**Powered gait trainer for children**

**Who needs it**
- A rehabilitation-equipment supplier that fits out children's therapy clinics.
- One helper should be able to bring a child who can't stand up to standing, and give repeated, even steps without lifting by hand.

**What it is**
- A wheeled frame that holds the child upright and moves both legs under power, on the spot or along the floor.

**User and movement**
- Child up to 50 kg; hip joint to sole 620 to 710 mm.
- Hip swing at least 30°, knee bend at least 55°, at least 15 strides a minute.
- Seat no higher than 430 mm for sitting down.
- Forearm support adjustable by 60 mm.

**Size and mass**
- Passes a 1,000 mm clear door; length at most 1,400 mm.
- Nothing above 1,350 mm, so that the helper sees and reaches the child.
- At most 90 kg.

**Loads**
- 500 N on the seat, on a foot support or in the body support.
- 400 N forward on a lower-leg support, 300 N down on a push handle, 200 N rearward on a hand grip.

**Power**
- 24 V, at most 300 W; a 30-minute session unplugged.

**Safety and environment**
- IEC 60601-1. Gaps that close under power leave 25 mm for a finger.
- Emergency stop in reach on both sides.
- Legs stop when a limb resists, even if the controller fails.
- Loss of power never drops the child; a seated child can be let down by hand.
- Indoor clinic; surfaces wiped clean daily.

**Volume and cost**
- 300 a year.
- Factory cost at most €5,000.

The designer's answer:

**What the brief turns into**

The child's 500 N comes first on a low seat behind the frame, then in a harness, and partly on one foot. A leg of 620 to 710 mm needs separate thigh and shank settings. The cost aim at 300 a year rules out large tools and asks for few drives.

**Holding and raising the child**

1. **Two low towers, no gantry.** An overhead hoist would stand above a standing child, and so above 1,350 mm. Instead, a hip box hangs inside each tower. From the middle outward: 160 to the side pad, 10 pad, 172 box, 15 gap, 50 tower. That is 407 a side, which leaves room for castors in a 1,000 mm door.

2. **A powered seat arm.** With the seat at the arm's end, the child asks 500 N × 0.45 m = 225 N m at the pivot, too much for a helper to lift by hand. A 6,000 N actuator pushes a lobe 48 mm below the pivot: 225 / 0.048 = 4.7 kN from the child at the start, the worst place; arm and seat add about 0.3 kN. Its screw locks itself, and a collar lets the seat down by hand.

3. **Long rear legs.** The seated child's weight lies 299 mm behind the towers' rear faces. The 375 mm legs put the castor contacts at 414 when trailing and 354 when turned forward, so the normal seat place lies between the wheels.

4. **A lift in each tower.** Boxes and legs are estimated at 40 kg. With the child that makes about 900 N, or 450 N for each 1,500 N actuator. Two hardened 16 mm rods a side guide the boxes, and a shimmed cross tube joins them. The stroke is 150 mm.

**One motor for each leg**

5. **Crank linkage instead of joint motors.** Motors at both hips and knees would give a freely programmed gait. They need four gear motors of 3.7 kg instead of two, two more drivers, and a motor swinging at each knee. I take one crank a leg. Its 26 mm throw on a 92 mm lever swings the hip from −11.7° to 22.1°; its 42 mm throw on a 65 mm lever bends the knee to about 65°. The price is a fixed gait shape.

6. **Torque.** The child's shank and foot, 4 kg taken at the sole of a level shank, ask 39 N × 0.404 m = 16 N m at the knee. Over a 50 mm effective arm that is 320 N in the link, and at most 13 N m at the crank. The orthosis and hip add to this; the sum is to be tested against the motor's 24 N m at 20 rpm.

7. **Crank pin.** With 250 N on a foot I estimate 1,550 N in the link and 800 N in the coupler. The pin stands out from one crank: (1,550 × 9.2 + 800 × 40.2) / 573 mm³ = 81 MPa of bending at its 18 mm seat. The coupler, 43.7 mm aside, also twists it with up to 800 × 43.7 / 1,145 = 31 MPa. It is 42CrMo4. The two forces sum to 2,350 N at most, against the gearbox's 3,400 N overhung, but they act 19 and 50 mm beyond the crank's middle, so the gearbox's bearings are to be tested. The brief's 500 N on a foot doubles the sum to 4,700 N. In mid-swing that foot sinks about 106 mm in an eighth of a turn, so the crank must hold 500 × 0.106 / 0.785 = 67 N m against the gearbox's 50 N m peak: it needs stronger gears and bearings.

8. **Leg lengths in sight.** Thigh and knee link each have six holes at matching settings, for thighs of 280 to 380. The shank slides 120. Hip to sole runs from 564 to 784. A pair set one hole apart runs the knee on to a stop; a slow, empty stride before each session finds this.

**Stopping, and keeping fingers out**

9. **A limit without software.** Comparators drop the motor relay at 6.6 A, about 26 N m at the crank. Two latching stop buttons, one at each end of the console, sit in series with the relay's coil. Worms and screws hold their place without power.

10. **Slots that end 25 mm late.** At the box floor the thigh reaches 60 mm ahead of the hip, so its slot ends at 85. Fringed rubber covers the slots.

**How the pieces are made**

- Frame, limbs and seat: S235 and S355 tube, sawn or bent, drilled in jigs and welded. Castings would need patterns for 300 sets a year.
- Levers, knee plates and cranks: laser-cut steel, with fitted holes reamed. Bearing seats are finished after welding.
- Hip-box plates: 8 and 6 mm 6061, laser-cut. Covers, panels, foot trays and the console's skin: 5052 sheet. Shank bars, link stems, guide blocks and console legs: sawn 6061. Aluminium serves the mass limit.
- Pins, axles and post sleeves: turned.
- Cushions: plywood, moulded foam and vinyl cloth. Side pads and cuffs: neoprene foam and felt, faced with vinyl-coated cloth. Harness: the same cloth and webbing, cut and sewn.
- Bought: gear motors, actuators, bearings, bushes, castors, wheels, buckles, battery, display and connectors.

**Power and cables**

- Both gait motors at rated current, with the logic, would draw 12.4 A, or 312 W. The control board therefore holds all drives together to 290 W. With 10 W for the logic that makes 300 W, or 11.9 A, at which a 7 Ah pack lasts 35 minutes.
- Each of the five drivers has its own fuse.
- Motor and signal cables hang in loops from console to hip boxes, to follow the lift. The gait motors' plugs are 20 mm and the others 16 mm, with different pins.

**Building and servicing it**

1. Weld and coat the frame, legs, seat and console.
2. Fit the front bow, rear legs, castors and wheels.
3. Bolt on the seat beam; hang the arm and actuator.
4. Fit rods, blocks and actuators in the towers, then the inner panels.
5. Build each hip box on the bench, screw it to its guide blocks from outside, and join the two; add the side pads, pelvic pad and harness.
6. Push on the legs; screw thigh and link at the same setting.
7. Drop in the forearm rests; wire and mount the console with its push handles; close the towers.
8. Check the force limit and run the empty stride.

A hatch under each forearm rest opens on the crank's clamp. The lift actuators come out behind the outer panels, and each box floor parts round the leg.

**Check against the brief**

- Child of 50 kg: seat and lift drives sized above; load trial to be done.
- Hip to sole 620 to 710: met, 564 to 784.
- On the spot: met. **Along the floor: missed below 707 mm**, because the lift's stroke ends there. The lift must reach 707 − 620 = 87 mm lower, and further by what contact sensing adds under the trays. The sling would then hang at most 498 − 486 = 12 mm over the seat beam, which must move to leave 25.
- Hip 33.8°, knee 65°, 20 strides a minute: met by geometry and rated speed; loaded speed to be tested.
- Seat height: met, 388 at its highest rear edge.
- Forearm rest: met, 66 with each post still full in both bushes.
- Door: met, 972 even with both castor pedals turned outward.
- Length: met, 1,223, or about 1,320 with the lowered seat at the arm's end.
- Height: met, 1,178 with the rests raised.
- Mass: to be weighed. I planned for 73 kg, but the estimates for the groups add up to about 84 kg, close under the limit. The guards, shutters, longer lifts, stronger gearboxes and tray sensing must fit in what is left, under 6 kg.
- Seat, 500 N: 99 MPa in the arm. Foot, 500 N: 500 × 51.5 / 212 = 121 MPa in the tray's cheek, across its pivot hole and strap slot. Harness: two side buckles of 2,000 N. The gearbox falls short, so 500 N on a foot in mid-swing is **missed**; a stronger one that fits the hip box is to be found. The rest of each load path is to be tested.
- Lower leg, 400 N: 147 MPa in the cuff arm with the cuff furthest in, but **missed** at the gearbox. The cuff sits 480 mm below the hip, and the coupler of a standing leg has arms of 26 mm at the crank and 90 mm at the hip: 400 × 0.48 × 26 / 90 = 55 N m, above the 50 N m peak. The stronger gearbox must hold this too, at the worst crank angle, which is to be worked out. Grip, 200 N at its top: 47 MPa in the tube, and about 180 MPa in the 4 mm rest plate just behind it; to be tested. A 3 mm plate would reach 180 × (4/3)² = 320 MPa, little below the yield of S355. Push handle, 300 N at its end: 120 MPa in plain tube; its bolt holes are to be tested.
- 24 V: met, with a 25.2 V pack. 300 W: not shown. The control board's cap, 290 W for all drives + 10 W for the logic = 300 W, leaves nothing for the error of its current sensors; the cap must be lowered by that error, which is to be worked out. Without the cap, legs and logic would take 12.4 A × 25.2 V = 312 W at full rated load, and the lifts can run with them. Walking under the cap is to be tested. Thirty minutes: to be tested; 35 by calculation with a new, full pack.
- Finger gaps: **missed.** A finger pushed through the fringe can reach the cranks, and thigh and link close to about 10 mm under the box and 12 mm at the knee. Stiff, overlapping shutters must slide with thigh and link to close the slots, as the link also moves 2 × 42 = 84 mm up and down through the floor. Hard guards must enclose thigh, link and knee, lengthen with them and leave the setting in sight; both are to be worked out, with only 9 mm between link and motor.
- Stops on both sides: met. Limb resistance: **missed** near a straight knee. The hardware limit is there, but the linkage multiplies torque in that position. Comparing current with the empty stride is finer, and needs the controller. Strain gauges on the knee links and hip levers must drop the relay without it, at forces to be worked out.
- A 250 N push on a foot in mid-swing stops the legs. Whether steps may break off at that load is to be asked of the buyer.
- Power loss: self-locking drives and the seat's collar; to be tested loaded.
- With the seat down, the cuffs would meet it in the backswing, so the legs run only once it is up.
- Nothing senses an object under the feet as the lift comes down; the helper holds the key and watches. Contact sensing under each whole tray must stop the lift's descent but still let it rise, and outlast the toe's sliding on the floor.
- At the two shortest shank settings the instep straps touch the cuff before the ankle's full 20°. The cuff must become shorter at its lower edge; by how much is to be worked out.
- Wiping: met for frame, for seat and rests except under their boards, where bare plywood must be sealed, and for the cuffs, side pads, belts and sling, which have vinyl-coated faces because bare cloth would soak; missed for all webbing and the hook-and-loop straps. The webbing must be of a coated kind that the buckles still grip, and the calf and instep straps need buckles; both are to be worked out.
- IEC 60601-1: to be tested, and not met while the finger gaps stand.
- 300 a year: not shown; the hours for welding and assembly are to be worked out.
- Cost: not costed; material, bought parts and labour must be added up against the €5,000 before release. Two gait motors instead of four, sawn and laser-cut parts, and standard actuators serve it.

**Fingers and limbs still at risk**

The model that follows doesn't have the shutters and hard guards, the strain gauges, the contact sensing under the trays, the stronger gearboxes, the longer lifts with the moved seat beam, the shorter cuffs, the sealed boards, the lowered power cap, or the coated webbing and the straps' buckles. All of them hold up its release, first those for fingers, resisting limbs, feet under the lift and gearbox.

design.py (build123d, millimetres) builds the pieces and their assembly, and ends with product, the parts list, where each made piece names the folder of its shop programs. Its other words: bodies: what moves as one, the first standing still; joins: how the copies of a body hold; joints: a tree, each at 0 in the pose drawn; stops: copies that meet at the end of a range; loops: pins that close a linkage; rolls: how it runs on the floor; cables: drawn only; order: each copy with the way it comes from, and how far; show: about six seconds of the product at work; along: threaded on before the wire is fixed; beside: lies by the product; bends: pressed aside as the other moves; carries: the load of its use; yearly: how many are made in a year; spec: the ratings, loads, sizes and flows of such a product; drives: what moves each axis; tools: tool points with their payload. Part 1 of 5:

FILE: design.py
"""Frame-mounted powered gait trainer for children. x forward from the towers' rear faces, y to the child's left, z up."""

from contextlib import contextmanager
from math import acos, atan2, cos, degrees, hypot, pi, radians, sin, tan

from build123d import *


# ---------------------------------------------------------------- base
TUBE_W, TUBE_H, WALL, THIN_WALL = 50, 25, 2, 1.5
SIDE_Y = 382  # middle of the base's sides and of the towers
BASE_TOP = 140
BASE_Z = BASE_TOP - TUBE_H / 2
BASE_REAR, BASE_SEAM, BASE_FRONT, BASE_BEND = -45, 522, 710, 85
COLLAR = (55, 30, 41)
LEG_BOLT_X, LEG_BOLT_Y = 20, 11  # from the base's rear end
LEG_LENGTH, SHORT_LEG_LENGTH = 375, 198
SPIGOT_W, SPIGOT_H, SPIGOT_IN_LEG, SPIGOT_IN_BASE = 45, 20, 60, 90
SPIGOT_DROP = (TUBE_H - SPIGOT_H) / 2 - WALL  # spigots lie on the tube's floor, and collars on its top
SHORT_LEG_NUT_X = SHORT_LEG_LENGTH - SPIGOT_IN_BASE + LEG_BOLT_X
CASTOR_FROM_END, SHORT_CASTOR_FROM_END = 36, 46
CASTOR_H, CASTOR_TRAIL, CASTOR_WHEEL, CASTOR_W, CASTOR_STEM = 105, 30, 75, 46, 22
CASTOR_BUSH_D, CASTOR_BUSH_L, CASTOR_SWIVEL = 20, 33, -25
SHORT_LEG_AT = (0, -806)  # the spare leg, for moving the empty machine through tight places, stands by it
WHEEL_D, WHEEL_W, WHEEL_HUB, WHEEL_X = 75, 32, 40, 524
FORK_T, FORK_X, FORK_R, FORK_BELLY, AXLE_D, AXLE_HEAD = 2, (491, 563), 30, 60, 12, (16, 1.5)
BOW_BOLTS, BOW_SPIGOT = (537, 560), (30, 52)  # the spigot's lengths in the side and in the bow

# ---------------------------------------------------------------- towers
TOWER_L, TOWER_TOP, TOWER_BEND = 275, 982, 50
TOWER_IN, TOWER_OUT = SIDE_Y - TUBE_W / 2, SIDE_Y + TUBE_W / 2
PANEL_T, RIVET_NUT_HEAD = 1.2, 0.6
PANEL_SCREWS = [(x, z) for x0, z in ((12.5, 162), (12.5, 560), (33, 960)) for x in (x0, TOWER_L - x0)]
LOOP_D, LOOP_OUT, LOOP_Z, LOOP_BEND = 20, 72, (760, 915), 40
HOOP_SLEEVE, RAIL_SLEEVE = 13, 10  # welded in where bolts cross the tubes, and dressed flush
BRACE_START_Z, BRACE_X, BRACE_SLOPE, BRACE_BEND = 346, 416, 20, 50
RAIL_W, RAIL_H, RAIL_WALL, RAIL_Y, RAIL_X, RAIL_BEND, RAIL_Z = 20, 40, 2.5, 394, 432, 75, (480, 600)

# ---------------------------------------------------------------- lift, inside the towers
LIFT_DOWN = 150
ROD_D, ROD_X, ROD_Y, ROD_SOCKET = 16, (62, 213), 384.5, 15
HOLDER, HOLDER_Z, HOLDER_SCREW = (58, 25, 25), (414.5, 927.5), (20, 38)  # its screws, from the rod
HOLDER_SCREWS = [x + way * dx for x, way in zip(ROD_X, (1, -1)) for dx in HOLDER_SCREW]
ROD_L = HOLDER_Z[1] - HOLDER_Z[0] - HOLDER[2] + 2 * ROD_SOCKET
TIE_T, TIE_Y = 6, ROD_Y + HOLDER[1] / 2
LOW_TIE_Z, TOP_TIE_Z = (395, 471), (915, TOWER_TOP - TUBE_H)
BLOCK, BLOCK_Z, BLOCK_ROD_EDGE = (50, 25, 90), 810, 14
BLOCK_SCREW_X, BLOCK_SCREW_Z = 24, 29  # from the rod, and from the block's middle
BLOCK_SCREWS = [(x, BLOCK_Z + dz) for x in (ROD_X[0] + BLOCK_SCREW_X, ROD_X[1] - BLOCK_SCREW_X) for dz in (-BLOCK_SCREW_Z, BLOCK_SCREW_Z)]
LIFT_X, LIFT_Y, LIFT_FOOT_Z, LIFT_CLOSED, LIFT_EYE = 134, 381, 459, 255, 20
LIFT_HEAD_Z = LIFT_FOOT_Z + LIFT_CLOSED + LIFT_DOWN
LIFT_CABLE_HOLE, LIFT_CLIP, GROMMET_HOLE = (172, 450), (250, 540), 25  # the plugs pass the grommets' holes
BLOCK_SPACER_D, BLOCK_SPIGOT, LIFT_PIN_D, SEAL_T = 16, 11, 20, 1
FINGER_GAP = 25  # IEC 60601-1: what is left of a gap that a drive closes
SHORTER_FOR_LOWEST = 60  # with longer legs the treads reach the floor sooner

# ---------------------------------------------------------------- hip boxes
BOX_X, BOX_Z, BOX_TOP_R, BOX_LOW_R, COVER_T = (-77, 255), (755, 950), 20, 13.5, 1.5
BOX_IN, INNER_T, BOX_OUT, DRIVE_T = 170, 6, 342, 8
BOX_W = BOX_OUT - DRIVE_T - BOX_IN - INNER_T
BOX_Y = BOX_IN + INNER_T + BOX_W / 2
FLOOR_X, REAR_HOOK = (-68, 239), 60  # the cover's rear end turns under by this angle only, which keeps it off the thigh
THIGH_SLOT, LINK_SLOT, SLOT_PLAY = 85, 185, 1.5  # their ends from the hip axis, a finger's gap beyond thigh and link
LIP_W, LIP_FRINGE, CLIP_H = 36, (12, 21), 6
SPACER, FLOOR_BLOCK_L = 16, 32  # square bars between the two plates, and stubs beside the leg's slot
SPACERS = [(6, BOX_Z[1] - COVER_T - SPACER / 2), (-64, 889), (230, BOX_Z[0] + COVER_T + SPACER / 2)]
FLOOR_BLOCKS = [(x, SPACERS[2][1]) for x in (-55.5, 110)]
FLOOR_SCREWS = [(x, side) for x, _ in (SPACERS[2], FLOOR_BLOCKS[0]) for side in (-1, 1)] + [(FLOOR_BLOCKS[1][0], 1)]
GUIDE_W, GUIDE_H, GUIDE_Z, POST_BEHIND = 45, 16, 920, 6.5
GUIDES = [(x, GUIDE_Z) for x in (-37.5, BOX_X[1] - COVER_T - GUIDE_W / 2)]
POST_X = [x - POST_BEHIND for x, _ in GUIDES]
POST_SLEEVE_D, POST_SLEEVE_L, POST_BUSH_L = 22, 80, 15
COVER_SCREW_Y, HATCH_SCREW_X, HATCH_EDGE = 55, (SPACERS[0][0], 200), 8  # the hatch lies under the forearm rest
GROMMET_Y, GROMMET_Z = 39, 790
DRIVE_WINDOWS = [(172, 901, 56, 42), (224, 842, 32, 108), (156, 802, 34, 66), (32, 796, 48, 44)]  # x, z, width, height
SENSOR_CLIP = (183, 815)  # for the index sensor's cable
SIDE_PAD_T, SIDE_PAD_X, SIDE_PAD_Z, SIDE_PAD_R = 10, (-73, 212), (760, 944), 14
PAD_NOTCH, PAD_NOTCH_Z, PAD_STEP = 64, 870, (1, 910)
CROSS, CROSS_X, CROSS_Z, CROSS_PLATE, CROSS_SCREW, CROSS_SHIM = 30, 234, 848, (40, 90, 5), 33, 1
PELVIC_PAD, PELVIC_SCREW_Y = (160, 310, 36), 90  # its face stays 210 or more from the upright seat

# ---------------------------------------------------------------- harness
BELT_X, BELT_Y, BELT_Z, BELT_EAR_Z, BELT_LAP, BELT_BEND = (-8, 145), 130, (815, 905), 760, (25, 90), 42
SLACK_X, SLACK_Y, SLACK_BEND = 75, 76, 22  # empty, the belt's back lies folded forward between the hangers; worn, it is 135 behind them
SLING_W, SLING_T, SLING_Z, SLING_BEND, SLING_PAD_T, SLING_PAD_TOP = 100, 3, 735, 26, 10, 860
WAIST_Z, WAIST_TAIL, KEEPER_W, KEEPER_Y, KEEPER_SEAM = 880, 85, 25, 67, 40
HANGER_X, HANGER_TAIL_Z, SLING_SCREW_X, SLING_SCREW_Z, SLING_CLAMP = 48, 755, 14, 932, (24, 3)
HANGER_SLANT, TAB_BEND_Z, BUCKLE_DROP = 16, 916, 60  # the buckles hang free between box and belt, with room for finger and thumb
BUCKLE, BUCKLE_BAR, BUCKLE_BAR_Z, TAB_T, FOLD = (58, 10, 80), 6, 36, 4.1, 4  # FOLD: from a bar's axis to the middle of the webbing round it

# ---------------------------------------------------------------- gait drive, inside the hip boxes
# The crank's top runs forward. Hip -12 to 22, knee 0 to 65: the heel reaches 195 ahead of the hip with the knee at 9. On the floor the tray rolls over its toe, and the ankle gives way.
HIP_X, HIP_Z, CRANK_X, CRANK_Z = -5, 864, 85, 851
KNEE_CRANK, KNEE_PHASE, HIP_CRANK, HIP_PHASE, HIP_LEVER, LEVER_ANGLE = 42, 19, 26, -57, 92, -42
CRANK_T, CRANK_NOSE, CRANK_HUB, CRANK_TAIL, CRANK_SLIT, PINCH_SCREW = 20, 19, 22, 32, 2, 20
RETURN_T, LEVER_T, LEVER_NOSE, COUPLER_PLATE, COUPLER_T = 15, 10, 15, 12, 11.2
PIN_D, PIN_SEAT, PIN_DOWEL, PIN_WASHER, END_PLAY = 20, 18, 5, 1.5, 0.2
STUD_D, STUD_SEAT, STUD_DOWEL, STUD_COLLAR, STUD_BUSH_L, STUD_FLANGE = 16, 14, 4, (24, 2), 12, 1  # the coupler's two pins and their bushes
COUPLER_JOURNAL = STUD_FLANGE + COUPLER_T + PIN_WASHER + 2 * END_PLAY
COUPLER_FLOAT = 3.3  # the hip lever may lie so far off its plane, either way
LINK_Y, LINK_BAR = 236.5, (35, 15)
JOURNAL = LINK_BAR[1] + 2 * (PIN_WASHER + END_PLAY)
CRANK_Y, RETURN_Y = LINK_Y + (JOURNAL + CRANK_T) / 2, LINK_Y - (JOURNAL + RETURN_T) / 2
RETURN_FACE = RETURN_Y - RETURN_T / 2
LEVER_FACE = RETURN_FACE - COUPLER_JOURNAL - STUD_COLLAR[1] - COUPLER_FLOAT
COUPLER_Y, LEVER_Y = RETURN_FACE - END_PLAY - STUD_FLANGE - COUPLER_T / 2, LEVER_FACE - LEVER_T / 2
SHAFT_D, KEY, KEY_FLOOR, KEY_TOP = 25, (8, 7, 18), 8.5, 15.8  # DIN 6885
MOTOR_Y, MOTOR_D, MOTOR_AHEAD, MOTOR_TOP, MOTOR_L = 294, 76, 89, 49, 130
GEAR_FLANGE, GEAR_SCREWS = 8, [(x, z) for x in (-12, 40) for z in (-47, 47)]
GEAR_SHOULDER = BOX_OUT - DRIVE_T - CRANK_Y - CRANK_T / 2
HUB_D, HUB_BORE, HUB_L, HUB_GAP, HUB_FLAT, HUB_FLAT_L = 50, 38, 109, 5, 22.5, 69
HUB_Y = BOX_IN + INNER_T + HUB_GAP + HUB_L / 2
BEARING, SPACER_WALL, AXLE_BORE = (20, 42, 12), 2, 12  # 6004
SENSOR_R, SENSOR_SHELF, SENSOR_FOOT = KNEE_CRANK + CRANK_NOSE + 1.5, 80, (85, 10)  # it faces the crank's nose when the leg stands straight
SENSOR_BODY, SENSOR_FACE, SENSOR_SCREWS = (8, 40, 8), 80, (54, 70)  # from the inner plate

# ---------------------------------------------------------------- legs
LEG_Y, THIGH, KNEE_LEVER = 247, 360, (60, 24)
KNEE_Z = HIP_Z - THIGH
THIGH_TUBE, THIGH_TOP, THIGH_END = (30, 40), 246, 21  # from the knee
STEM_TUBE, STEM_END, THIGH_LENGTHS = (25, 35), 246, range(280, 381, 20)
LINK_TUBE, LINK_TOP, LINK_TAIL, LINK_STEM = (40, 20), 180, 18, 250
LENGTH_SCREW = 232  # below the hip on the thigh, and below the crank pin on the link
LINK_EYE, LINK_SHIFT = 18, (LINK_TUBE[0] - LINK_BAR[0]) / 2 - WALL
KNUCKLE_R, KNUCKLE_T, KNUCKLE_LAP, KNUCKLE_CHIN = 25.5, 2.5, (22, 35), (1.5, -12.1)
KNEE_RANGE, KNEE_STOP_R, KNEE_STOP_D, KNEE_STOP_END, KNEE_STOP_PLAY = (-1, 70), 18, 8, 6, 0.3  # inside the knuckle
PLATE_REAR, PLATE_SHOULDER = -14.5, 27
BOSS_D, BUSH_D, BUSH_FLANGE, KNEE_BOSS, LINK_BOSS = 24, 18, 3, 43.6, 22
LINK_STUD_END = LINK_Y + LINK_BOSS / 2 + BUSH_FLANGE + 0.4
GUIDE_SLOT, ANKLE_SLOT = 6.5, 22
SHANK_TUBE, SHANK_TOP, SHANK_END = (30, 50), 26, 322  # below the knee
KNEE_PLATE_T, KNEE_BOLTS = 4, (38, 64)
SHANK_BAR, BAR_TOP, BAR_END, BAR_HOLES, SHANK_TRAVEL = (25, 45), 204, 394, (330, 350), 120
GUIDE_PIN, SHANK_KNOB, ANKLE = 222, 262, 344
DIMPLE_D, DIMPLE_DEPTH, DIMPLE_STEP = 8.5, 3.5, 15
ANKLE_PIN, ANKLE_STOP_R, ANKLE_SWING, ANKLE_COLLAR, ANKLE_NECK, ANKLE_PLAY = 8, 28, 20, 10, 7.9, 0.4
TOE_OFF, STEP_L, STRIDES = 18, 300, (0, 60, 180, 240, 360, 420, 540, 600, 720)  # on the floor: the ankle's give, a step, and the left crank's angles at which an ankle sets off or stops
TRAY_W, TRAY_T, TRAY_BEND, SOLE, TRAY_X = 108, 5, 6.5, 60, (-75, 200)
TRAY_Y = LEG_Y - SHANK_BAR[1] / 2 - ANKLE_COLLAR - TRAY_W / 2
TRAY_CHEEK = [(-44, -80, 0), (156, -80, 0), (156, -18, 6), (86, -18, 10), (54, -40, 25), (18, 20, 14), (-44, 20, 6)]  # x, z, corner radius
TREAD_T, TREAD_X, TREAD_W = 2, (-62, 160), 66  # it ends short of the toe, which slides in the swing
WEB_W, WEB_T, WEB_SLOT = 50, 2, 52
HEEL_X, HEEL_Z, HEEL_BEND, HEEL_SLOT_X, HEEL_TAIL, HEEL_PAD = -74, -14, 22, -30, 14, (6, 66)
SLIDE, SLIDE_BAR = (22, 62, 2.5), 5
INSTEP_X, INSTEP_SLOT_Z, INSTEP_SLOT, INSTEP_TOP, INSTEP_LAP = 121, -29.5, 5, -6, 30
CUFF_W, CUFF_H, CUFF_T, CUFF_FRONT, CUFF_BEND, CUFF_Z, CUFF_Y = 116, 158, 2, 105, 32, 384, 149
CUFF_WINGS, CUFF_CORNER, LINER_T, CUFF_COVER_T, BINDING = (-14, -44), 16, 12, 4, 8  # the inner and the outer wing's end
CUFF_ARM_T, CUFF_ARM_W, CUFF_BLOCK, CUFF_PIN_Y, CUFF_SLOT = 6, 40, (12, 40, 40), 20, 8.4
BOSS_X, CUFF_BOSS, BOSS_FLOOR, BOSS_PLATE_T = -7, (46, 8), 4, 4
BOSS_SCREWS, BOSS_SCREW_R = 6, 13
CALF_RING, RING_WIRE, RING_X, RING_ANGLE = (18, 58), 5, -28, 130  # between the middles of its wires
STRAP_GUIDE, STRAP_GUIDE_Z = (40, 20, 3), 393

# ---------------------------------------------------------------- forearm rests
REST_Z, REST_T, REST_X, REST_Y = 965, 4, (-72, 283), (164, 298)  # nose and grip pass the console with a finger's gap
LEDGE_H, LEDGE_END = 19, 215
POST_D, POST_L = 16, 164
GRIP_X, GRIP_Y, GRIP_D, GRIP_FOAM, GRIP_TOP = 266, 243, 25, 35, 1112
ARM_PAD_X, ARM_PAD_Y, ARM_PAD = 70, 245, (327, 170, 38)
ARM_PAD_WRIST, ARM_PAD_RAMP, ARM_PAD_BLEND, ARM_PAD_SCREWS = 54, (-60, 35), 200, (100, 40)
BOARD_T, VINYL, PAD_CORNER, PAD_EDGE = 9, 1, 24, 15

# ---------------------------------------------------------------- seat
PIVOT_X, PIVOT_Z, SEAT_SWING = 45, 462, 93
BEAM, BEAM_WALL, POST_WALL, BEAM_Z, BEAM_REAR = (40, 50), 2, 3, 466, 100
POST_FOOT_T, ACTUATOR_TAB_T = 4, 5  # the tab has 1.2 of play in the actuator's clevis
POST_PLATE_T, POST_PLATE_W, POST_BOLT_Y, POST_BOLT_Z = 6, 100, 39, 9
POST_FRONT = RAIL_X - RAIL_W / 2 - POST_PLATE_T
ARM, ARM_WALL, ARM_X, ARM_TOP, ARM_DROP, ARM_BEND, ARM_TILT, ARM_L = 30, 2.5, -37, 13, 204, 90, 6, 490
ARM_LEAN = degrees(atan2(-ARM_X, ARM_DROP))
HOOD_R, HOOD_LIP, DRUM_R = BEAM_Z + BEAM[0] / 2 - PIVOT_Z, 20, 20  # the arm's drum turns under the lip of the hood
SEAT_CRANK_T, SEAT_LOBE = 6, (50, -48)
SEAT_CLOSED, SEAT_STROKE = 270, 100
SEAT_STANDING = 88  # the stroke at which the seat has brought a child of 50 kg into the harness
RELEASE_D, RELEASE_L, CABLE_TIE_Y = 44, 30, (130, 300)
SEAT_EYE_X, SEAT_EYE_Z = PIVOT_X + SEAT_LOBE[0] + SEAT_CLOSED, PIVOT_Z + SEAT_LOBE[1]
SLIDER, SLIDER_L, SLIDER_AT, SEAT_FORWARD = 35, 110, 330, 77.5
SEAT_PLATE, SEAT_PAD, SEAT_PAD_X, SEAT_SCREWS = (230, 120, 2.5), (360, 195, 48), 14, (95, 45)

# ---------------------------------------------------------------- console, in its own sloping frame
CONSOLE_AT, CONSOLE_SLOPE = (277, 893), 28
CONSOLE_S, CONSOLE_Y, CONSOLE_H, CONSOLE_R, CONSOLE_T = (36, 218), 402, 62, 78, 1.5  # inside the rim
CONSOLE_LEG, CONSOLE_LEG_Z, CONSOLE_BOLTS = (50, 40), (712, 848), (750, 820)
CHEEK_W, CHEEK_FOOT, CHEEK_R = 58, 700, 45
HANDLE_D, HANDLE_FOAM, HANDLE_BEND, HANDLE_Z, HANDLE_RUN, HANDLE_END_Y, HANDLE_BARE = 25, 34, 60, (728, 928), 230, 150, 55
DISPLAY_AT, DISPLAY = (108, 0), (102, 168)
BUTTON_DEPTH, BUTTON_TAB = 20, 7  # behind the panel
STOP_BUTTONS, START_BUTTON, ROCKER_AT = [(146, -335), (146, 335)], (68, -290), (122, -42)
SOCKET_S, MOTOR_SOCKET_Y, SIGNAL_SOCKET_Y = 185, 270, 220
SEAT_SOCKET_Y, HANDSET_SOCKET_Y, CHARGE_SOCKET_Y = 175, 130, -60
LIFT_SOCKET = (62, 372)
SOCKETS = {  # thread, pins, places; no plug fits another kind's socket
    "Socket": (16, "3 pins of 7 A", [(SOCKET_S, side * SIGNAL_SOCKET_Y) for side in (-1, 1)]),
    "Handset socket": (16, "4 pins of 5 A", [(SOCKET_S, HANDSET_SOCKET_Y)]),
    "Seat socket": (16, "5 pins of 5 A", [(SOCKET_S, SEAT_SOCKET_Y)]),
    "Lift socket": (16, "6 pins of 4 A", [(LIFT_SOCKET[0], side * LIFT_SOCKET[1]) for side in (-1, 1)]),
    "Motor socket": (20, "7 pins of 10 A", [(SOCKET_S, side * MOTOR_SOCKET_Y) for side in (-1, 1)]),
    "Charge socket": (16, "2 shrouded female contacts of 7 A", [(SOCKET_S, CHARGE_SOCKET_Y)]),
}
TABS = [(CONSOLE_S[0] + CONSOLE_T, y, 0) for y in (-320, -95, 95, 262)] + [(CONSOLE_S[1], y, 180) for y in (-310, -95, 95, 310)]
TAB, TAB_SCREW = (18, 16, 6), 10
BATTERY_AT, BATTERY, STRAP_SCREW_Y = (112, 0), (110, 140, 40), 84
DRIVER, DRIVERS = (50, 70), [(84, 137), (140, 137), (84, 213), (140, 213), (84, 312)]
CONTROL, CONTROL_AT, BOARD_EDGE, STANDOFF_H = (100, 90), (112, -150), 4, 8
RELAY_AT, FUSE_AT, LOGIC_FUSE_AT, CHARGE_FUSE_AT, TERMINALS_AT = (128, -235), (72, -235), (72, -335), (184, -150), (155, 335)
DRIVER_FUSES = (3, 15, 5, 15, 3)  # amperes, way by way and driver by driver: lift right, gait right, seat, gait left, lift left
STRIP, WAY_PITCH, WAY_MINUS, WAY_PLUS, WAY_FUSE, STRIP_STUD = (76, 44), 10.4, -18, -8, 4, (14, 17)
WAYS = [(k - 2) * WAY_PITCH for k in range(len(DRIVER_FUSES))]
DRIVER_PLUGS = {"supply": (0, -29), "motor": (0, 29), "control": (-21, 1), "hall": (21, 0)}
CONTROL_PLUGS = {"supply": (-32, -39), "ground": (-27, -39), "stop": (-12, -40), "coil": (-10, -40), "start": (2, -40), "index right": (16, -40), "index left": (30, -40), "display": (-45, 14), "handset": (-45, -10)}
CONTROL_PLUGS |= {f"driver {k}": at for k, at in enumerate([(45, -21), (45, 0), (45, 21), (22, 40), (0, 40)], 1)}
HANDSET_BODY, HANDSET_X, HANDSET_TOP = (46, 100, 22), -27, 738  # it hangs on the left loop handle
COIL_AT, COIL_R, COIL_PITCH, COIL_TURNS = (290, 428, 350), 11, 10, 22  # of its lead

PITCH = {3: 0.5, 4: 0.7, 5: 0.8, 6: 1, 8: 1.25, 10: 1.5, 12: 1.75}
CLEAR = {3: 3.4, 4: 4.5, 5: 5.5, 6: 6.6, 8: 9, 10: 11, 12: 13.5}
TAP_DRILL = {3: 2.5, 4: 3.3, 5: 4.2, 6: 5, 8: 6.8, 10: 8.5, 12: 10.2}
X, Y, Z = Vector(1, 0, 0), Vector(0, 1, 0), Vector(0, 0, 1)
BELOW, ABOVE = (Align.CENTER, Align.CENTER, Align.MAX), (Align.CENTER, Align.CENTER, Align.MIN)


def polar(r, angle):
    return r * cos(radians(angle)), r * sin(radians(angle))


def on_console(s, w):
    """x and z of the point that lies s up the console's slope and w above its top."""
    c, n = cos(radians(CONSOLE_SLOPE)), sin(radians(CONSOLE_SLOPE))
    return CONSOLE_AT[0] + s * c - w * n, CONSOLE_AT[1] + s * n + w * c


def four(a, b):
    return [(i * a, j * b) for i in (-1, 1) for j in (-1, 1)]


def beside(x, z, offset):
    return Vector(x + offset[0], 0, z + offset[1])


def link_length(thigh):
    """The knee link's length at which this length of thigh has a straight knee."""
    return (KNEE_PIN - beside(HIP_X, HIP_Z - thigh, KNEE_LEVER)).length


def on_hanger(up, out):
    """y and z of the point that lies up along the left hanger from its buckle's middle, and out toward the box."""
    (y0, z0), (y1, z1) = polar(up - BUCKLE_DROP, 90 - HANGER_SLANT), polar(out - FOLD, -HANGER_SLANT)
    return BOX_IN - WEB_T / 2 + y0 + y1, TAB_BEND_Z + z0 + z1


def by_crank(r, aside=0):
    """x and z of the point that lies r along the standing leg's crank, and aside of it."""
    (x0, z0), (x1, z1) = polar(r, KNEE_PHASE), polar(aside, KNEE_PHASE + 90)
    return CRANK_X + x0 + x1, CRANK_Z + z0 + z1


CUFF_STRAP_Y = (CUFF_W + WEB_T) / 2 + CUFF_COVER_T
RING_HINGE = Vector(RING_X, -CUFF_STRAP_Y - FOLD)
RING_BAR = RING_HINGE + Vector(*polar(CALF_RING[0], RING_ANGLE))
KNEE_PIN, HIP_PIN = beside(CRANK_X, CRANK_Z, polar(KNEE_CRANK, KNEE_PHASE)), beside(CRANK_X, CRANK_Z, polar(HIP_CRANK, HIP_PHASE))
LEVER_PIN, LINK_FOOT = beside(HIP_X, HIP_Z, polar(HIP_LEVER, LEVER_ANGLE)), beside(HIP_X, KNEE_Z, KNEE_LEVER)
CRANK_AXIS, HIP_AXIS, LINK_WAY = Vector(CRANK_X, 0, CRANK_Z), Vector(HIP_X, 0, HIP_Z), (KNEE_PIN - LINK_FOOT).normalized()
COUPLER_L = (LEVER_PIN - HIP_PIN).length
LINK_SLOT_Y = [LINK_Y - BOX_Y + side * (LINK_TUBE[1] / 2 + SLOT_PLAY) for side in (-1, 1)]
THIGH_SLOT_Y, MOTOR_FROM_HIP = LEG_Y - BOX_Y + THIGH_TUBE[1] / 2 + SLOT_PLAY, CRANK_X + MOTOR_AHEAD - HIP_X
CARRIAGE_WAYS = [(x, BLOCK_Z, BLOCK_SCREW_Z, BLOCK_SPACER_D) for x, _ in BLOCK_SCREWS[::2]] + [(LIFT_X, LIFT_HEAD_Z, 0, LIFT_PIN_D)]
BRACE_RUN = BRACE_X - TOWER_L
BRACE_PATH = [(-6, 0, 6 * tan(radians(BRACE_SLOPE))), (BRACE_RUN, 0, -BRACE_RUN * tan(radians(BRACE_SLOPE))), (BRACE_RUN, 0, BASE_TOP - BRACE_START_Z)]
BOW_PATH = [(0, -SIDE_Y, 0), (BASE_FRONT - BASE_SEAM, -SIDE_Y, 0), (BASE_FRONT - BASE_SEAM, SIDE_Y, 0), (0, SIDE_Y, 0)]
HOOP_H = TOWER_TOP - BASE_TOP - TUBE_H / 2
HOOP_PATH = [(TUBE_H / 2, 0, 0), (TUBE_H / 2, 0, HOOP_H), (TOWER_L - TUBE_H / 2, 0, HOOP_H), (TOWER_L - TUBE_H / 2, 0, 0)]
RAIL_PATH = [(0, -RAIL_Y, 0), (RAIL_X - TOWER_L, -RAIL_Y, 0), (RAIL_X - TOWER_L, RAIL_Y, 0), (0, RAIL_Y, 0)]
LOOP_PATH = [(0, 0, 0), (-LOOP_OUT, 0, 0), (-LOOP_OUT, 0, LOOP_Z[1] - LOOP_Z[0]), (0, 0, LOOP_Z[1] - LOOP_Z[0])]
ARM_PATH = [tuple(beside(0, 0, polar(ARM_TOP, 270 - ARM_LEAN))), (ARM_X, 0, -ARM_DROP), (ARM_X - polar(ARM_L, ARM_TILT)[0], 0, -ARM_DROP + polar(ARM_L, ARM_TILT)[1])]


def handle_path(side):
    rise, (run, lift) = HANDLE_Z[1] - HANDLE_Z[0], polar(HANDLE_RUN, CONSOLE_SLOPE)
    return [(0, 0, 0), (0, 0, rise), (run, 0, rise + lift), (run, side * (HANDLE_END_Y - SIDE_Y), rise + lift)]


# ================================================================ features that many pieces share
def hole(at, along, d, depth):
    """A plain hole from a face."""
    with Locations(Plane(at, z_dir=along)):
        Cylinder(d / 2, depth, align=ABOVE, mode=Mode.SUBTRACT)


def cross_hole(at, along, d, span=400):
    """A hole right through, to both sides of a point."""
    hole(Vector(at) - along * (span / 2), along, d, span)


def blind_hole(at, along, d, depth):
    """A drilled hole that ends in the drill's point."""
    hole(at, along, d, depth)
    with Locations(Plane(Vector(at) + along * depth, z_dir=along)):
        Cone(d / 2, 0, 0.3 * d, align=ABOVE, mode=Mode.SUBTRACT)


def tapped(at, along, d, depth):
    """A blind thread, drilled three pitches deeper."""
    blind_hole(at, along, TAP_DRILL[d], depth + 3 * PITCH[d])
    hole(at, along, d, depth)


def countersunk(at, along, d, depth):
    """Takes an ISO 10642 head."""
    hole(at, along, CLEAR[d], depth)
    with Locations(Plane(at, z_dir=along)):
        Cone(1.12 * d, 0, 1.12 * d, align=ABOVE, mode=Mode.SUBTRACT)


def box_section(plane, w, h, wall):
    with BuildSketch(plane) as section:
        RectangleRounded(w, h, wall + 1)
        RectangleRounded(w - 2 * wall, h - 2 * wall, 1, mode=Mode.SUBTRACT)
    return section.sketch


def ring_section(plane, d, wall):
    with BuildSketch(plane) as section:
        Circle(d / 2)
        Circle(d / 2 - wall, mode=Mode.SUBTRACT)
    return section.sketch


def centre_line(points, radius):
    with BuildLine() as line:
        FilletPolyline(*points, radius=radius)
    return line.wire()


def across(points, toward):
    """The plane of a bent tube's first end, with x toward its first bend."""
    heading = (Vector(points[1]) - Vector(points[0])).normalized()
    return Plane(points[0], x_dir=(toward - heading * toward.dot(heading)).normalized(), z_dir=heading)


def belt(circles, plane=Plane.XZ):
    """The outline that runs anticlockwise round circles (x, y, r); a negative r is a hollow, 0 a corner."""
    after = circles[1:] + circles[:1]
    normals = [atan2(b[1] - a[1], b[0] - a[0]) - acos((a[2] - b[2]) / hypot(b[0] - a[0], b[1] - a[1])) for a, b in zip(circles, after)]
    rim = lambda c, angle: (c[0] + c[2] * cos(angle), c[1] + c[2] * sin(angle))
    with BuildSketch(plane) as outline:
        with BuildLine():
            for a, b, n, m in zip(circles, after, normals, normals[1:] + normals[:1]):
                Line(rim(a, n), rim(b, n))
                if b[2]:
                    turn = (m - n) % (2 * pi) - (2 * pi if b[2] < 0 else 0)
                    ThreePointArc(rim(b, n), rim(b, n + turn / 2), rim(b, m))
        make_face()
    return outline.sketch


def rounded(corners, plane=Plane.XZ):
    """A polygon (x, y, corner radius), anticlockwise."""
    circles = []
    for before, here, after in zip(corners[-1:] + corners[:-1], corners, corners[1:] + corners[:1]):
        u, v = ((Vector(*p[:2]) - Vector(*here[:2])).normalized() for p in (before, after))
        middle = Vector(*here[:2]) + (u + v).normalized() * (here[2] / sin(acos(u.dot(v)) / 2))
        circles.append((middle.X, middle.Y, here[2] if v.cross(u).Z > 0 else -here[2]))
    return belt(circles, plane)


def strip(points, radii, t, plane):
    """The edge view of a bent strip: its middle line runs through points, with these inside radii."""
    ways = [(Vector(*b) - Vector(*a)).normalized() for a, b in zip(points, points[1:])]
    lefts = [Vector(-w.Y, w.X) for w in ways]
    sides = []
    for side in (-1, 1):
        row = [(Vector(*points[0]) + lefts[0] * (side * t / 2), 0)]
        for p, r, a, b, m, n in zip(points[1:], radii, ways, ways[1:], lefts, lefts[1:]):
            inside = a.cross(b).Z * side > 0
            row.append((Vector(*p) + (m + n) * (side * t / 2 / (1 + m.dot(n))), r if inside else r + t))
        sides.append(row + [(Vector(*points[-1]) + lefts[-1] * (side * t / 2), 0)])
    return rounded([(p.X, p.Y, r) for p, r in sides[0] + sides[1][::-1]], plane)


def turned(points):
    """Half the section (radius, z) of a round piece."""
    with BuildSketch(Plane.XZ) as half:
        Polygon(*points, align=None)
    return half.sketch


def sleeve_section(d, bore, length, lead=0.4):
    r, b = d / 2, bore / 2
    return turned([(b + lead, 0), (r - lead, 0), (r, lead), (r, length - lead), (r - lead, length), (b + lead, length), (b, length - lead), (b, lead)])


def mirrored(piece):
    with BuildPart() as other:
        add(piece)
        mirror(about=Plane.XZ, mode=Mode.REPLACE)
    return other.part


# ================================================================ frame
def make_base_side():
    with BuildPart() as side:
        extrude(box_section(Plane.YZ, TUBE_W, TUBE_H, WALL), BASE_SEAM - BASE_REAR)
        for y in (-LEG_BOLT_Y, LEG_BOLT_Y):
            cross_hole((LEG_BOLT_X, y, 0), Z, CLEAR[8])
        hole((BASE_SEAM - BASE_REAR - BOW_SPIGOT[0] / 2, 0, -TUBE_H / 2), Z, 12, WALL)  # plug weld to the spigot
    return side.part


def make_bow_spigot():
    """Welded into the base side; the bow is pushed over it and bolted"""
    with BuildPart() as spigot:
        extrude(box_section(Plane.YZ.offset(-BOW_SPIGOT[0]), SPIGOT_W, SPIGOT_H, THIN_WALL), sum(BOW_SPIGOT))
        for x in BOW_BOLTS:
            cross_hole((x - BASE_SEAM, 0, SPIGOT_DROP), Y, 8.2)
    return spigot.part


def make_base_bow():
    with BuildPart() as bow:
        sweep(box_section(across(BOW_PATH, Y), TUBE_W, TUBE_H, THIN_WALL), centre_line(BOW_PATH, BASE_BEND))
        for x in BOW_BOLTS:
            for y in (-SIDE_Y, SIDE_Y):
                cross_hole((x - BASE_SEAM, y, 0), Y, CLEAR[8], 2 * TUBE_W)
    return bow.part


def make_leg_collar():
    with BuildPart() as collar:
        extrude(box_section(Plane.YZ, COLLAR[0], COLLAR[1], WALL), COLLAR[2])
        for y in (-LEG_BOLT_Y, LEG_BOLT_Y):
            cross_hole((LEG_BOLT_X, y, 0), Z, CLEAR[8])
    return collar.part


def make_rear_leg():
    with BuildPart() as leg:
        extrude(box_section(Plane.YZ, TUBE_W, TUBE_H, WALL), LEG_LENGTH)
        hole((CASTOR_FROM_END, 0, -TUBE_H / 2), Z, CASTOR_BUSH_D + 0.2, WALL)
        hole((CASTOR_FROM_END, 0, TUBE_H / 2), -Z, 8, WALL)
        for x in (15, 45):  # plug welds to the spigot
            hole((LEG_LENGTH - x, 0, -TUBE_H / 2), Z, 12, WALL)
    return leg.part


def make_leg_spigot():
    with BuildPart() as spigot:
        extrude(box_section(Plane.YZ.offset(-SPIGOT_IN_LEG), SPIGOT_W, SPIGOT_H, WALL), SPIGOT_IN_LEG + SPIGOT_IN_BASE)
        for y in (-LEG_BOLT_Y, LEG_BOLT_Y):
            cross_hole((LEG_BOLT_X, y, 0), Z, 8.2)
    return spigot.part


def make_short_leg():
    with BuildPart() as leg:
        extrude(box_section(Plane.YZ, SPIGOT_W, SPIGOT_H, WALL), SHORT_LEG_LENGTH)
        hole((SHORT_CASTOR_FROM_END, 0, -SPIGOT_H / 2), Z, CASTOR_BUSH_D + 0.2, WALL)
        hole((SHORT_CASTOR_FROM_END, 0, SPIGOT_H / 2), -Z, 12, WALL)
        for y in (-LEG_BOLT_Y, LEG_BOLT_Y):  # M8 rivet nuts, for screws from under the base
            hole((SHORT_LEG_NUT_X, y, -SPIGOT_H / 2), Z, 11, WALL)
    return leg.part


def make_castor_bush():
    with BuildPart() as bush:
        revolve(sleeve_section(CASTOR_BUSH_D, 12, CASTOR_BUSH_L), Axis.Z)  # M12 for the castor's stem
    return bush.part


def make_fork_half_left():
    """Two halves, too deep to fold in one, are welded under the base side, flush with it. The origin lies on the axle."""
    (rear, front), top, y = (x - WHEEL_X for x in FORK_X), BASE_TOP - TUBE_H - WHEEL_D / 2, (TUBE_W - FORK_T) / 2
    with BuildPart() as half:
        extrude(strip([(0, top - FORK_T / 2), (y, top - FORK_T / 2), (y, -WHEEL_D)], [FORK_T], FORK_T, Plane.YZ), WHEEL_D, both=True)
        cheek = [(rear, top + 1, 0), (rear + FORK_R, FORK_R, FORK_R), (0, 0, FORK_R), (front - FORK_BELLY, 22, FORK_BELLY), (front, top + 1, 0)]
        extrude(belt(cheek), TUBE_W, both=True, mode=Mode.INTERSECT)
        cross_hole((0, 0, 0), Y, AXLE_D + 0.2)
    return half.part


def make_fork_half_right():
    return mirrored(make_fork_half_left())


def make_wheel_axle():
    """Its flat head lies on the fork's outer cheek; a screw holds it from the inner one."""
    r, head, end = AXLE_D / 2 - 0.05, AXLE_HEAD[0] / 2, 0.2 - TUBE_W
    with BuildPart() as axle:
        revolve(turned([(0, end), (r - 0.5, end), (r, end + 0.5), (r, 0), (head, 0), (head, 0.7), (head - 0.8, AXLE_HEAD[1]), (0, AXLE_HEAD[1])]), Axis.Z)
        tapped((0, 0, end), Z, 6, 13)
    return axle.part


def make_tower_hoop():
    with BuildPart() as hoop:
        sweep(box_section(across(HOOP_PATH, X), TUBE_H, TUBE_W, THIN_WALL), centre_line(HOOP_PATH, TOWER_BEND))
        for x, z in PANEL_SCREWS:  # M5 rivet nuts
            cross_hole((x, 0, z - BASE_TOP), Y, 7)
        for z in CONSOLE_BOLTS:
            cross_hole((TOWER_L - TUBE_H / 2, 0, z - BASE_TOP), X, HOOP_SLEEVE + 0.2, 2 * TUBE_H)
    return hoop.part


def make_brace():
    with BuildPart() as brace:
        sweep(box_section(across(BRACE_PATH, -Z), TUBE_H, TUBE_W, THIN_WALL), centre_line(BRACE_PATH, BRACE_BEND))
        split(bisect_by=Plane.YZ, keep=Keep.TOP)
    return brace.part


def make_front_rail():
    with BuildPart() as rail:
        sweep(box_section(across(RAIL_PATH, Y), RAIL_W, RAIL_H, RAIL_WALL), centre_line(RAIL_PATH, RAIL_BEND))
        for y, z in four(POST_BOLT_Y, POST_BOLT_Z):
            cross_hole((RAIL_X - TOWER_L, y, z), X, RAIL_SLEEVE + 0.2, 2 * RAIL_W)
    return rail.part


def make_hoop_sleeve():
    with BuildPart() as sleeve:
        extrude(ring_section(Plane.XY, HOOP_SLEEVE, WALL), TUBE_H / 2, both=True)
    return sleeve.part


def make_rail_sleeve():
    with BuildPart() as sleeve:
        extrude(ring_section(Plane.XY, RAIL_SLEEVE, THIN_WALL), RAIL_W / 2, both=True)
    return sleeve.part


def make_loop_handle():
    with BuildPart() as loop:
        sweep(ring_section(across(LOOP_PATH, Z), LOOP_D, THIN_WALL), centre_line(LOOP_PATH, LOOP_BEND))
    return loop.part


def make_outer_panel():
    r, top = TOWER_BEND + TUBE_H / 2, TOWER_TOP - BASE_TOP
    with BuildPart() as panel:
        extrude(rounded([(0, 2, 3), (TOWER_L, 2, 3), (TOWER_L, top, r), (0, top, r)]), PANEL_T / 2, both=True)
        for x, z in PANEL_SCREWS:
            cross_hole((x, 0, z - BASE_TOP), Y, CLEAR[5])
    return panel.part


def make_inner_panel():
    with BuildPart() as panel:
        add(make_outer_panel())
        with BuildSketch(Plane.XZ):  # ways for the carriage, with a finger's gap to spare; the long ones end that far below the lowered box
            for x, z, reach, d in CARRIAGE_WAYS:
                low = (BOX_Z[0] - 2 if reach else z - d / 2) - LIFT_DOWN - FINGER_GAP
                high = z + reach + d / 2 + FINGER_GAP
                with Locations((x, (low + high) / 2 - BASE_TOP)):
                    SlotOverall(high - low, d + 4, rotation=90)
        extrude(amount=PANEL_T, both=True, mode=Mode.SUBTRACT)
        cross_hole((LIFT_CABLE_HOLE[0], 0, LIFT_CABLE_HOLE[1] - BASE_TOP), Y, GROMMET_HOLE)
    return panel.part


def make_slot_seal():
    """Slit rubber behind the inner panel, whose lips close the carriage's ways"""
    (x0, x1), z0, z1 = ROD_X, BOX_Z[0] - LIFT_DOWN - FINGER_GAP - 15, LIFT_HEAD_Z + LIFT_PIN_D / 2 + FINGER_GAP + 15
    with BuildPart() as seal:
        extrude(rounded([(x0, z0, 5), (x1, z0, 5), (x1, z1, 5), (x0, z1, 5)]), SEAL_T / 2, both=True)
        with BuildSketch(Plane.XZ):
            for x, z, reach, d in CARRIAGE_WAYS:
                with Locations((x, z - LIFT_DOWN / 2)):
                    Rectangle(SEAL_T, LIFT_DOWN + 2 * (reach + d))
                with Locations(*{(x, z - reach), (x, z + reach)}):
                    Circle(d / 2 + 0.25)
        extrude(amount=SEAL_T, both=True, mode=Mode.SUBTRACT)
    return seal.part


# ================================================================ lift
def make_low_tie():
    half, high = TOWER_L / 2 - TUBE_H, LOW_TIE_Z[1] - LOW_TIE_Z[0]
    with BuildPart() as tie:
        extrude(rounded([(-half, 0, 0), (half, 0, 0), (half, 40, 0), (30, 40, 10), (12, high, 8), (-19, high, 8), (-37, 40, 10), (-half, 40, 0)]), TIE_T / 2, both=True)
        for x in HOLDER_SCREWS:
            cross_hole((x - TOWER_L / 2, 0, HOLDER_Z[0] - LOW_TIE_Z[0]), Y, 6)
        with BuildSketch(Plane.XZ):  # lightening windows
            with Locations((0, 28)):
                SlotOverall(36, 30, rotation=90)
            with Locations((-85, 20), (85, 20)):
                SlotOverall(36, 18)
        extrude(amount=TIE_T, both=True, mode=Mode.SUBTRACT)
        cross_hole((LIFT_X - TOWER_L / 2, 0, LIFT_FOOT_Z - LOW_TIE_Z[0]), Y, 6.2)
    return tie.part


def make_top_tie():
    half, high = TOWER_L / 2 - TUBE_H / 2 - TOWER_BEND - 3, TOP_TIE_Z[1] - TOP_TIE_Z[0]
    with BuildPart() as tie:
        extrude(rounded([(-half, 0, 8), (half, 0, 8), (half, high, 0), (-half, high, 0)]), TIE_T / 2, both=True)
        for x in HOLDER_SCREWS:
            cross_hole((x - TOWER_L / 2, 0, HOLDER_Z[1] - TOP_TIE_Z[0]), Y, 6)
        with BuildSketch(Plane.XZ):  # lightening window
            with Locations((0, high / 2 - 1)):
                SlotOverall(52, 22)
        extrude(amount=TIE_T, both=True, mode=Mode.SUBTRACT)
    return tie.part


def eye_journal(z):
    """The outline of a pin for an actuator's eye from z on; it is short, so that screw and washer clamp the eye."""
    end = z + LIFT_EYE - 0.3
    return [(5, z), (5, end - 0.4), (4.6, end), (0, end)]


def make_lift_stud():
    collar = TIE_Y - LIFT_Y - LIFT_EYE / 2
    with BuildPart() as stud:
        revolve(turned([(0, 0), (9.6, 0), (10, 0.4), (10, collar - 0.4), (9.6, collar), *eye_journal(collar)]), Axis.Z)
        cross_hole((0, 0, 0), Z, 6)  # M6
    return stud.part


def make_lift_pin():
    r, body = LIFT_PIN_D / 2, LIFT_Y - LIFT_EYE / 2 - BOX_OUT
    with BuildPart() as pin:
        revolve(turned([(0, 0), (r - 0.4, 0), (r, 0.4), (r, body - 0.4), (r - 0.4, body), *eye_journal(body)]), Axis.Z)
        tapped((0, 0, 0), Z, 8, 15)
        tapped((0, 0, eye_journal(body)[-1][1]), -Z, 5, 12)
    return pin.part


def make_rod_holder():
    with BuildPart() as holder:
        with Locations((HOLDER[0] / 2 - HOLDER[1] / 2, 0, 0)):
            Box(*HOLDER)
        blind_hole((0, 0, HOLDER[2] / 2), -Z, ROD_D, ROD_SOCKET - 0.9)  # the rod's chamfer bears in the drill's point
        for x in HOLDER_SCREW:
            cross_hole((x, 0, 0), Y, CLEAR[6])
    return holder.part


def make_guide_block():
    with BuildPart() as block:
        with Locations((BLOCK[0] / 2 - BLOCK_ROD_EDGE, 0, 0)):
            Box(*BLOCK)
        cross_hole((0, 0, 0), Z, ROD_D + 2)  # H7 for two wrapped bushes
        for z in (-BLOCK_SCREW_Z, BLOCK_SCREW_Z):
            cross_hole((BLOCK_SCREW_X, 0, z), Y, BLOCK_SPIGOT)  # H7 for the spacer
    return block.part


def make_block_spacer():
    """Its spigot is pressed into the guide block."""
    r, spigot, length = BLOCK_SPACER_D / 2, BLOCK_SPIGOT / 2 + 0.015, ROD_Y - BLOCK[1] / 2 - BOX_OUT
    with BuildPart() as spacer:
        revolve(turned([(4.65, 0), (r - 0.4, 0), (r, 0.4), (r, length), (spigot, length), (spigot, length + 7.6), (spigot - 0.4, length + 8), (4.65, length + 8), (4.25, length + 7.6), (4.25, 0.4)]), Axis.Z)
    return spacer.part


# ================================================================ hip box; its plates have their origin on the hip axis
def from_hip(x, z, y=0):
    return x - HIP_X, y, z - HIP_Z


def box_outline(grow):
    (x0, _, z0), (x1, _, z1) = from_hip(BOX_X[0] - grow, BOX_Z[0] - grow), from_hip(BOX_X[1] + grow, BOX_Z[1] + grow)
    return rounded([(x0, z0, BOX_LOW_R + grow), (x1, z0, BOX_LOW_R + grow), (x1, z1, BOX_TOP_R + grow), (x0, z1, BOX_TOP_R + grow)])


def box_windows(windows):
    with BuildSketch(Plane.XZ) as outlines:
        for x, z, w, h in windows:
            with Locations((x - HIP_X, z - HIP_Z)):
                RectangleRounded(w, h, 10)
    return outlines.sketch

def make_drive_plate():
    with BuildPart() as plate:
        extrude(box_outline(2), DRIVE_T / 2, both=True)
        for x, z in SPACERS + GUIDES + FLOOR_BLOCKS:
            cross_hole(from_hip(x, z), Y, CLEAR[6])
        for dx, dz in GEAR_SCREWS:
            cross_hole(from_hip(CRANK_X + dx, CRANK_Z + dz), Y, 6)
        for x, z in BLOCK_SCREWS:
            cross_hole(from_hip(x, z), Y, 8)
        cross_hole(from_hip(LIFT_X, LIFT_HEAD_Z), Y, 8.4)
        cross_hole((0, 0, 0), Y, BEARING[0])  # H7 for the axle
        extrude(box_windows(DRIVE_WINDOWS), DRIVE_T, both=True, mode=Mode.SUBTRACT)  # they lighten it, and stay behind the tower at every height
    return plate.part


def make_inner_plate_left():
    with BuildPart() as plate:
        extrude(box_outline(0), INNER_T / 2, both=True)
        for x, z in SPACERS + GUIDES + FLOOR_BLOCKS[:1]:
            countersunk(from_hip(x, z, -INNER_T / 2), Y, 6, INNER_T)
        for side in (-1, 1):
            cross_hole(from_hip(CROSS_X, CROSS_Z + side * CROSS_SCREW), Y, 6)
            cross_hole(from_hip(HANGER_X + side * SLING_SCREW_X, SLING_SCREW_Z), Y, 5)
            cross_hole(from_hip(*by_crank(SENSOR_FOOT[0], side * SENSOR_FOOT[1])), Y, 4)
        cross_hole((0, 0, 0), Y, BEARING[0])  # H7 for the axle
    return plate.part


def make_inner_plate_right():
    return mirrored(make_inner_plate_left())


def make_box_cover():
    (x0, _, z0), (x1, _, z1) = from_hip(BOX_X[0] + COVER_T / 2, BOX_Z[0] + COVER_T / 2), from_hip(BOX_X[1] - COVER_T / 2, BOX_Z[1] - COVER_T / 2)
    bend = BOX_LOW_R - COVER_T / 2
    setback = bend * tan(radians(REAR_HOOK / 2))
    corner, (down, under) = z0 + bend - setback, polar(setback + 1, REAR_HOOK)
    line = [(x0 + under, corner - down), (x0, corner), (x0, z1), (x1, z1), (x1, z0), (FLOOR_X[1] - HIP_X + 0.5, z0)]
    with BuildPart() as cover:
        extrude(strip(line, [r - COVER_T for r in (BOX_LOW_R, BOX_TOP_R, BOX_TOP_R, BOX_LOW_R)], COVER_T, Plane.XZ), BOX_W / 2 - 0.3, both=True)
        for x in POST_X:
            cross_hole(from_hip(x, BOX_Z[1]), Z, POST_D + 2, 30)
        for side in (-1, 1):
            for x, d in zip(HATCH_SCREW_X, (CLEAR[4], 5.4)):  # M4 clinch nuts at the front
                cross_hole(from_hip(x, BOX_Z[1], side * COVER_SCREW_Y), Z, d, 10)
            cross_hole(from_hip(BOX_X[1], GUIDE_Z, side * COVER_SCREW_Y), X, CLEAR[4], 10)
            cross_hole(from_hip(BOX_X[1], GROMMET_Z, side * GROMMET_Y), X, GROMMET_HOLE, 10)
        cross_hole(from_hip(BOX_X[1], GUIDE_Z), X, 10, 10)
        with BuildSketch(Plane.XY.offset(z1)):  # service opening
            with Locations((sum(HATCH_SCREW_X) / 2 - HIP_X, 0)):
                RectangleRounded(HATCH_SCREW_X[1] - HATCH_SCREW_X[0] - 2 * HATCH_EDGE, 2 * (COVER_SCREW_Y - 1), 10)
        extrude(amount=COVER_T, both=True, mode=Mode.SUBTRACT)
    return cover.part


def make_box_hatch():
    """Opens on the crank's clamp screw, the bushes and the index sensor"""
    half = (HATCH_SCREW_X[1] - HATCH_SCREW_X[0]) / 2
    with BuildPart() as hatch:
        with BuildSketch():
            RectangleRounded(2 * (half + HATCH_EDGE), 2 * (COVER_SCREW_Y + HATCH_EDGE), HATCH_EDGE)
            with Locations(*four(half, COVER_SCREW_Y)):
                Circle(CLEAR[4] / 2, mode=Mode.SUBTRACT)
        extrude(amount=COVER_T)
    return hatch.part


def floor_half(corners):
    """The floor is in two, parted at the leg's slot and at the motor, so that it comes off with the leg in place."""
    with BuildPart() as floor:
        extrude(rounded(corners, Plane.XY), COVER_T / 2, both=True)
        cross_hole((MOTOR_FROM_HIP, MOTOR_Y - BOX_Y, 0), Z, MOTOR_D + 6)
        with Locations((MOTOR_FROM_HIP, BOX_W / 2, 0)):
            Box(44, 30, 2 * COVER_T, mode=Mode.SUBTRACT)
        for x, side in FLOOR_SCREWS:
            cross_hole((x - HIP_X, side * COVER_SCREW_Y, 0), Z, CLEAR[4])
    return floor.part


def make_box_floor():
    (rear, front), half, seam = (x - HIP_X for x in FLOOR_X), BOX_W / 2 - 0.3, MOTOR_FROM_HIP + 0.5
    inner, outer = LINK_SLOT_Y
    return floor_half([(rear, -half, 0), (front, -half, 0), (front, half, 0), (seam, half, 0), (seam, outer, 0), (LINK_SLOT, outer, 3), (LINK_SLOT, inner, 3), (rear, inner, 3)])


def make_floor_strip():
    rear, half, seam = FLOOR_X[0] - HIP_X, BOX_W / 2 - 0.3, MOTOR_FROM_HIP - 0.5
    return floor_half([(rear, THIGH_SLOT_Y, 3), (THIGH_SLOT, THIGH_SLOT_Y, 3), (THIGH_SLOT, LINK_SLOT_Y[1], 3), (seam, LINK_SLOT_Y[1], 0), (seam, half, 0), (rear, half, 0)])


def slot_lip(end, side):
    """Thin rubber, slit to a fringe and glued on a half of the floor. Two of them close the leg's slot; notches let them lie flat while the leg stands."""
    start, tips = FLOOR_X[0] - HIP_X + 2, LEG_Y - BOX_Y + side * SEAL_T / 2
    link = KNEE_PIN + LINK_WAY * ((BOX_Z[0] + COVER_T - KNEE_PIN.Z) / LINK_WAY.Z)
    notches, (pitch, depth) = [(0, STEM_TUBE[0] + 4), (link.X - HIP_X, LINK_BAR[0] + 4)], LIP_FRINGE
    slits = range(start + pitch, end - pitch // 2, pitch)
    with BuildPart() as lip:
        with BuildSketch():
            with Locations(((start + end) / 2, tips + side * LIP_W / 2)):
                Rectangle(end - start, LIP_W)
            for x, w in notches:
                with Locations((x, tips)):
                    RectangleRounded(w, STEM_TUBE[1] + 2, 2, mode=Mode.SUBTRACT)
            with Locations(*[(x, tips) for x in slits if all(abs(x - at) > (w + pitch) / 2 for at, w in notches)]):
                Rectangle(SEAL_T, 2 * depth, mode=Mode.SUBTRACT)
        extrude(amount=SEAL_T / 2, both=True)
    return lip.part


def make_long_lip():
    return slot_lip(LINK_SLOT, -1)


def make_short_lip():
    return slot_lip(THIGH_SLOT, 1)


def make_floor_block():
    """The origin lies in the face that is screwed to a plate."""
    with BuildPart() as block:
        with Locations((0, FLOOR_BLOCK_L / 2, 0)):
            Box(SPACER, FLOOR_BLOCK_L, SPACER)
        tapped((0, 0, 0), Y, 6, 14)
        cross_hole((0, BOX_W / 2 - COVER_SCREW_Y, 0), Z, 4)
    return block.part


def make_spacer_bar():
    with BuildPart() as bar:
        Box(SPACER, BOX_W, SPACER)
        for side in (-1, 1):
            tapped((0, side * BOX_W / 2, 0), Y * -side, 6, 14)
            cross_hole((0, side * COVER_SCREW_Y, 0), Z, 4)
    return bar.part


def make_post_guide():
    with BuildPart() as guide:
        Box(GUIDE_W, BOX_W, GUIDE_H)
        cross_hole((-POST_BEHIND, 0, 0), Z, POST_SLEEVE_D)  # H7
        hole((GUIDE_W / 2, 0, 0), -X, 8, GUIDE_W / 2 + POST_BEHIND)  # M8 for the knob
        for side in (-1, 1):
            tapped((0, side * BOX_W / 2, 0), Y * -side, 6, 14)
            tapped((GUIDE_W / 2, side * COVER_SCREW_Y, 0), -X, 4, 11)
    return guide.part


def make_post_sleeve():
    """Pressed into its guide up to the shoulder, with a bush in each end; the cover lies on its top"""
    r, bore, shoulder = POST_SLEEVE_D / 2 + 0.02, POST_D / 2 + 1, GUIDE_Z + GUIDE_H / 2 + COVER_T - BOX_Z[1]
    outside = [(r - 0.7, -POST_SLEEVE_L), (r - 0.3, 0.4 - POST_SLEEVE_L), (r - 0.3, shoulder - GUIDE_H - 1), (r, shoulder - GUIDE_H), (r, shoulder), (bore + 3, shoulder), (bore + 3, -0.4), (bore + 2.6, 0)]
    with BuildPart() as sleeve:
        revolve(turned([*outside, (bore + 0.4, 0), (bore, -0.4), (bore, 0.4 - POST_SLEEVE_L), (bore + 0.4, -POST_SLEEVE_L)]), Axis.Z)
        hole((POST_SLEEVE_D, 0, shoulder - GUIDE_H / 2), -X, CLEAR[8], POST_SLEEVE_D)
    return sleeve.part


def make_side_pad():
    """Notched for the harness's hanger and its buckle."""
    (x0, x1), (z0, z1), r, (step_x, step_z) = SIDE_PAD_X, SIDE_PAD_Z, SIDE_PAD_R, PAD_STEP
    rear, front = HANGER_X - PAD_NOTCH / 2, HANGER_X + PAD_NOTCH / 2
    notch = [(front, z1, r), (front, PAD_NOTCH_Z, 5), (rear, PAD_NOTCH_Z, 5), (rear, step_z, 5), (step_x, step_z, 5), (step_x, z1, 5)]
    with BuildPart() as pad:
        extrude(rounded([(x0, z0, r), (x1, z0, r), (x1, z1, r), *notch, (x0, z1, r)]), SIDE_PAD_T / 2, both=True)
    return pad.part


def make_cross_tube():
    with BuildPart() as tube:
        extrude(box_section(Plane.XZ, CROSS, CROSS, THIN_WALL), BOX_IN - CROSS_SHIM - CROSS_PLATE[2], both=True)
        for y in (-PELVIC_SCREW_Y, PELVIC_SCREW_Y):
            hole((-CROSS / 2, y, 0), X, CLEAR[6], THIN_WALL)
            hole((CROSS / 2, y, 0), -X, 12, THIN_WALL)  # the screw's head passes
    return tube.part


def cross_flange(t):
    with BuildPart() as plate:
        with BuildSketch(Plane.XZ):
            RectangleRounded(CROSS_PLATE[0], CROSS_PLATE[1], 6)
        extrude(amount=t / 2, both=True)
        for z in (-CROSS_SCREW, CROSS_SCREW):
            cross_hole((0, 0, z), Y, CLEAR[6])
        cross_hole((0, 0, 0), Y, 22)  # vents the tube
    return plate.part


def make_cross_plate():
    return cross_flange(CROSS_PLATE[2])
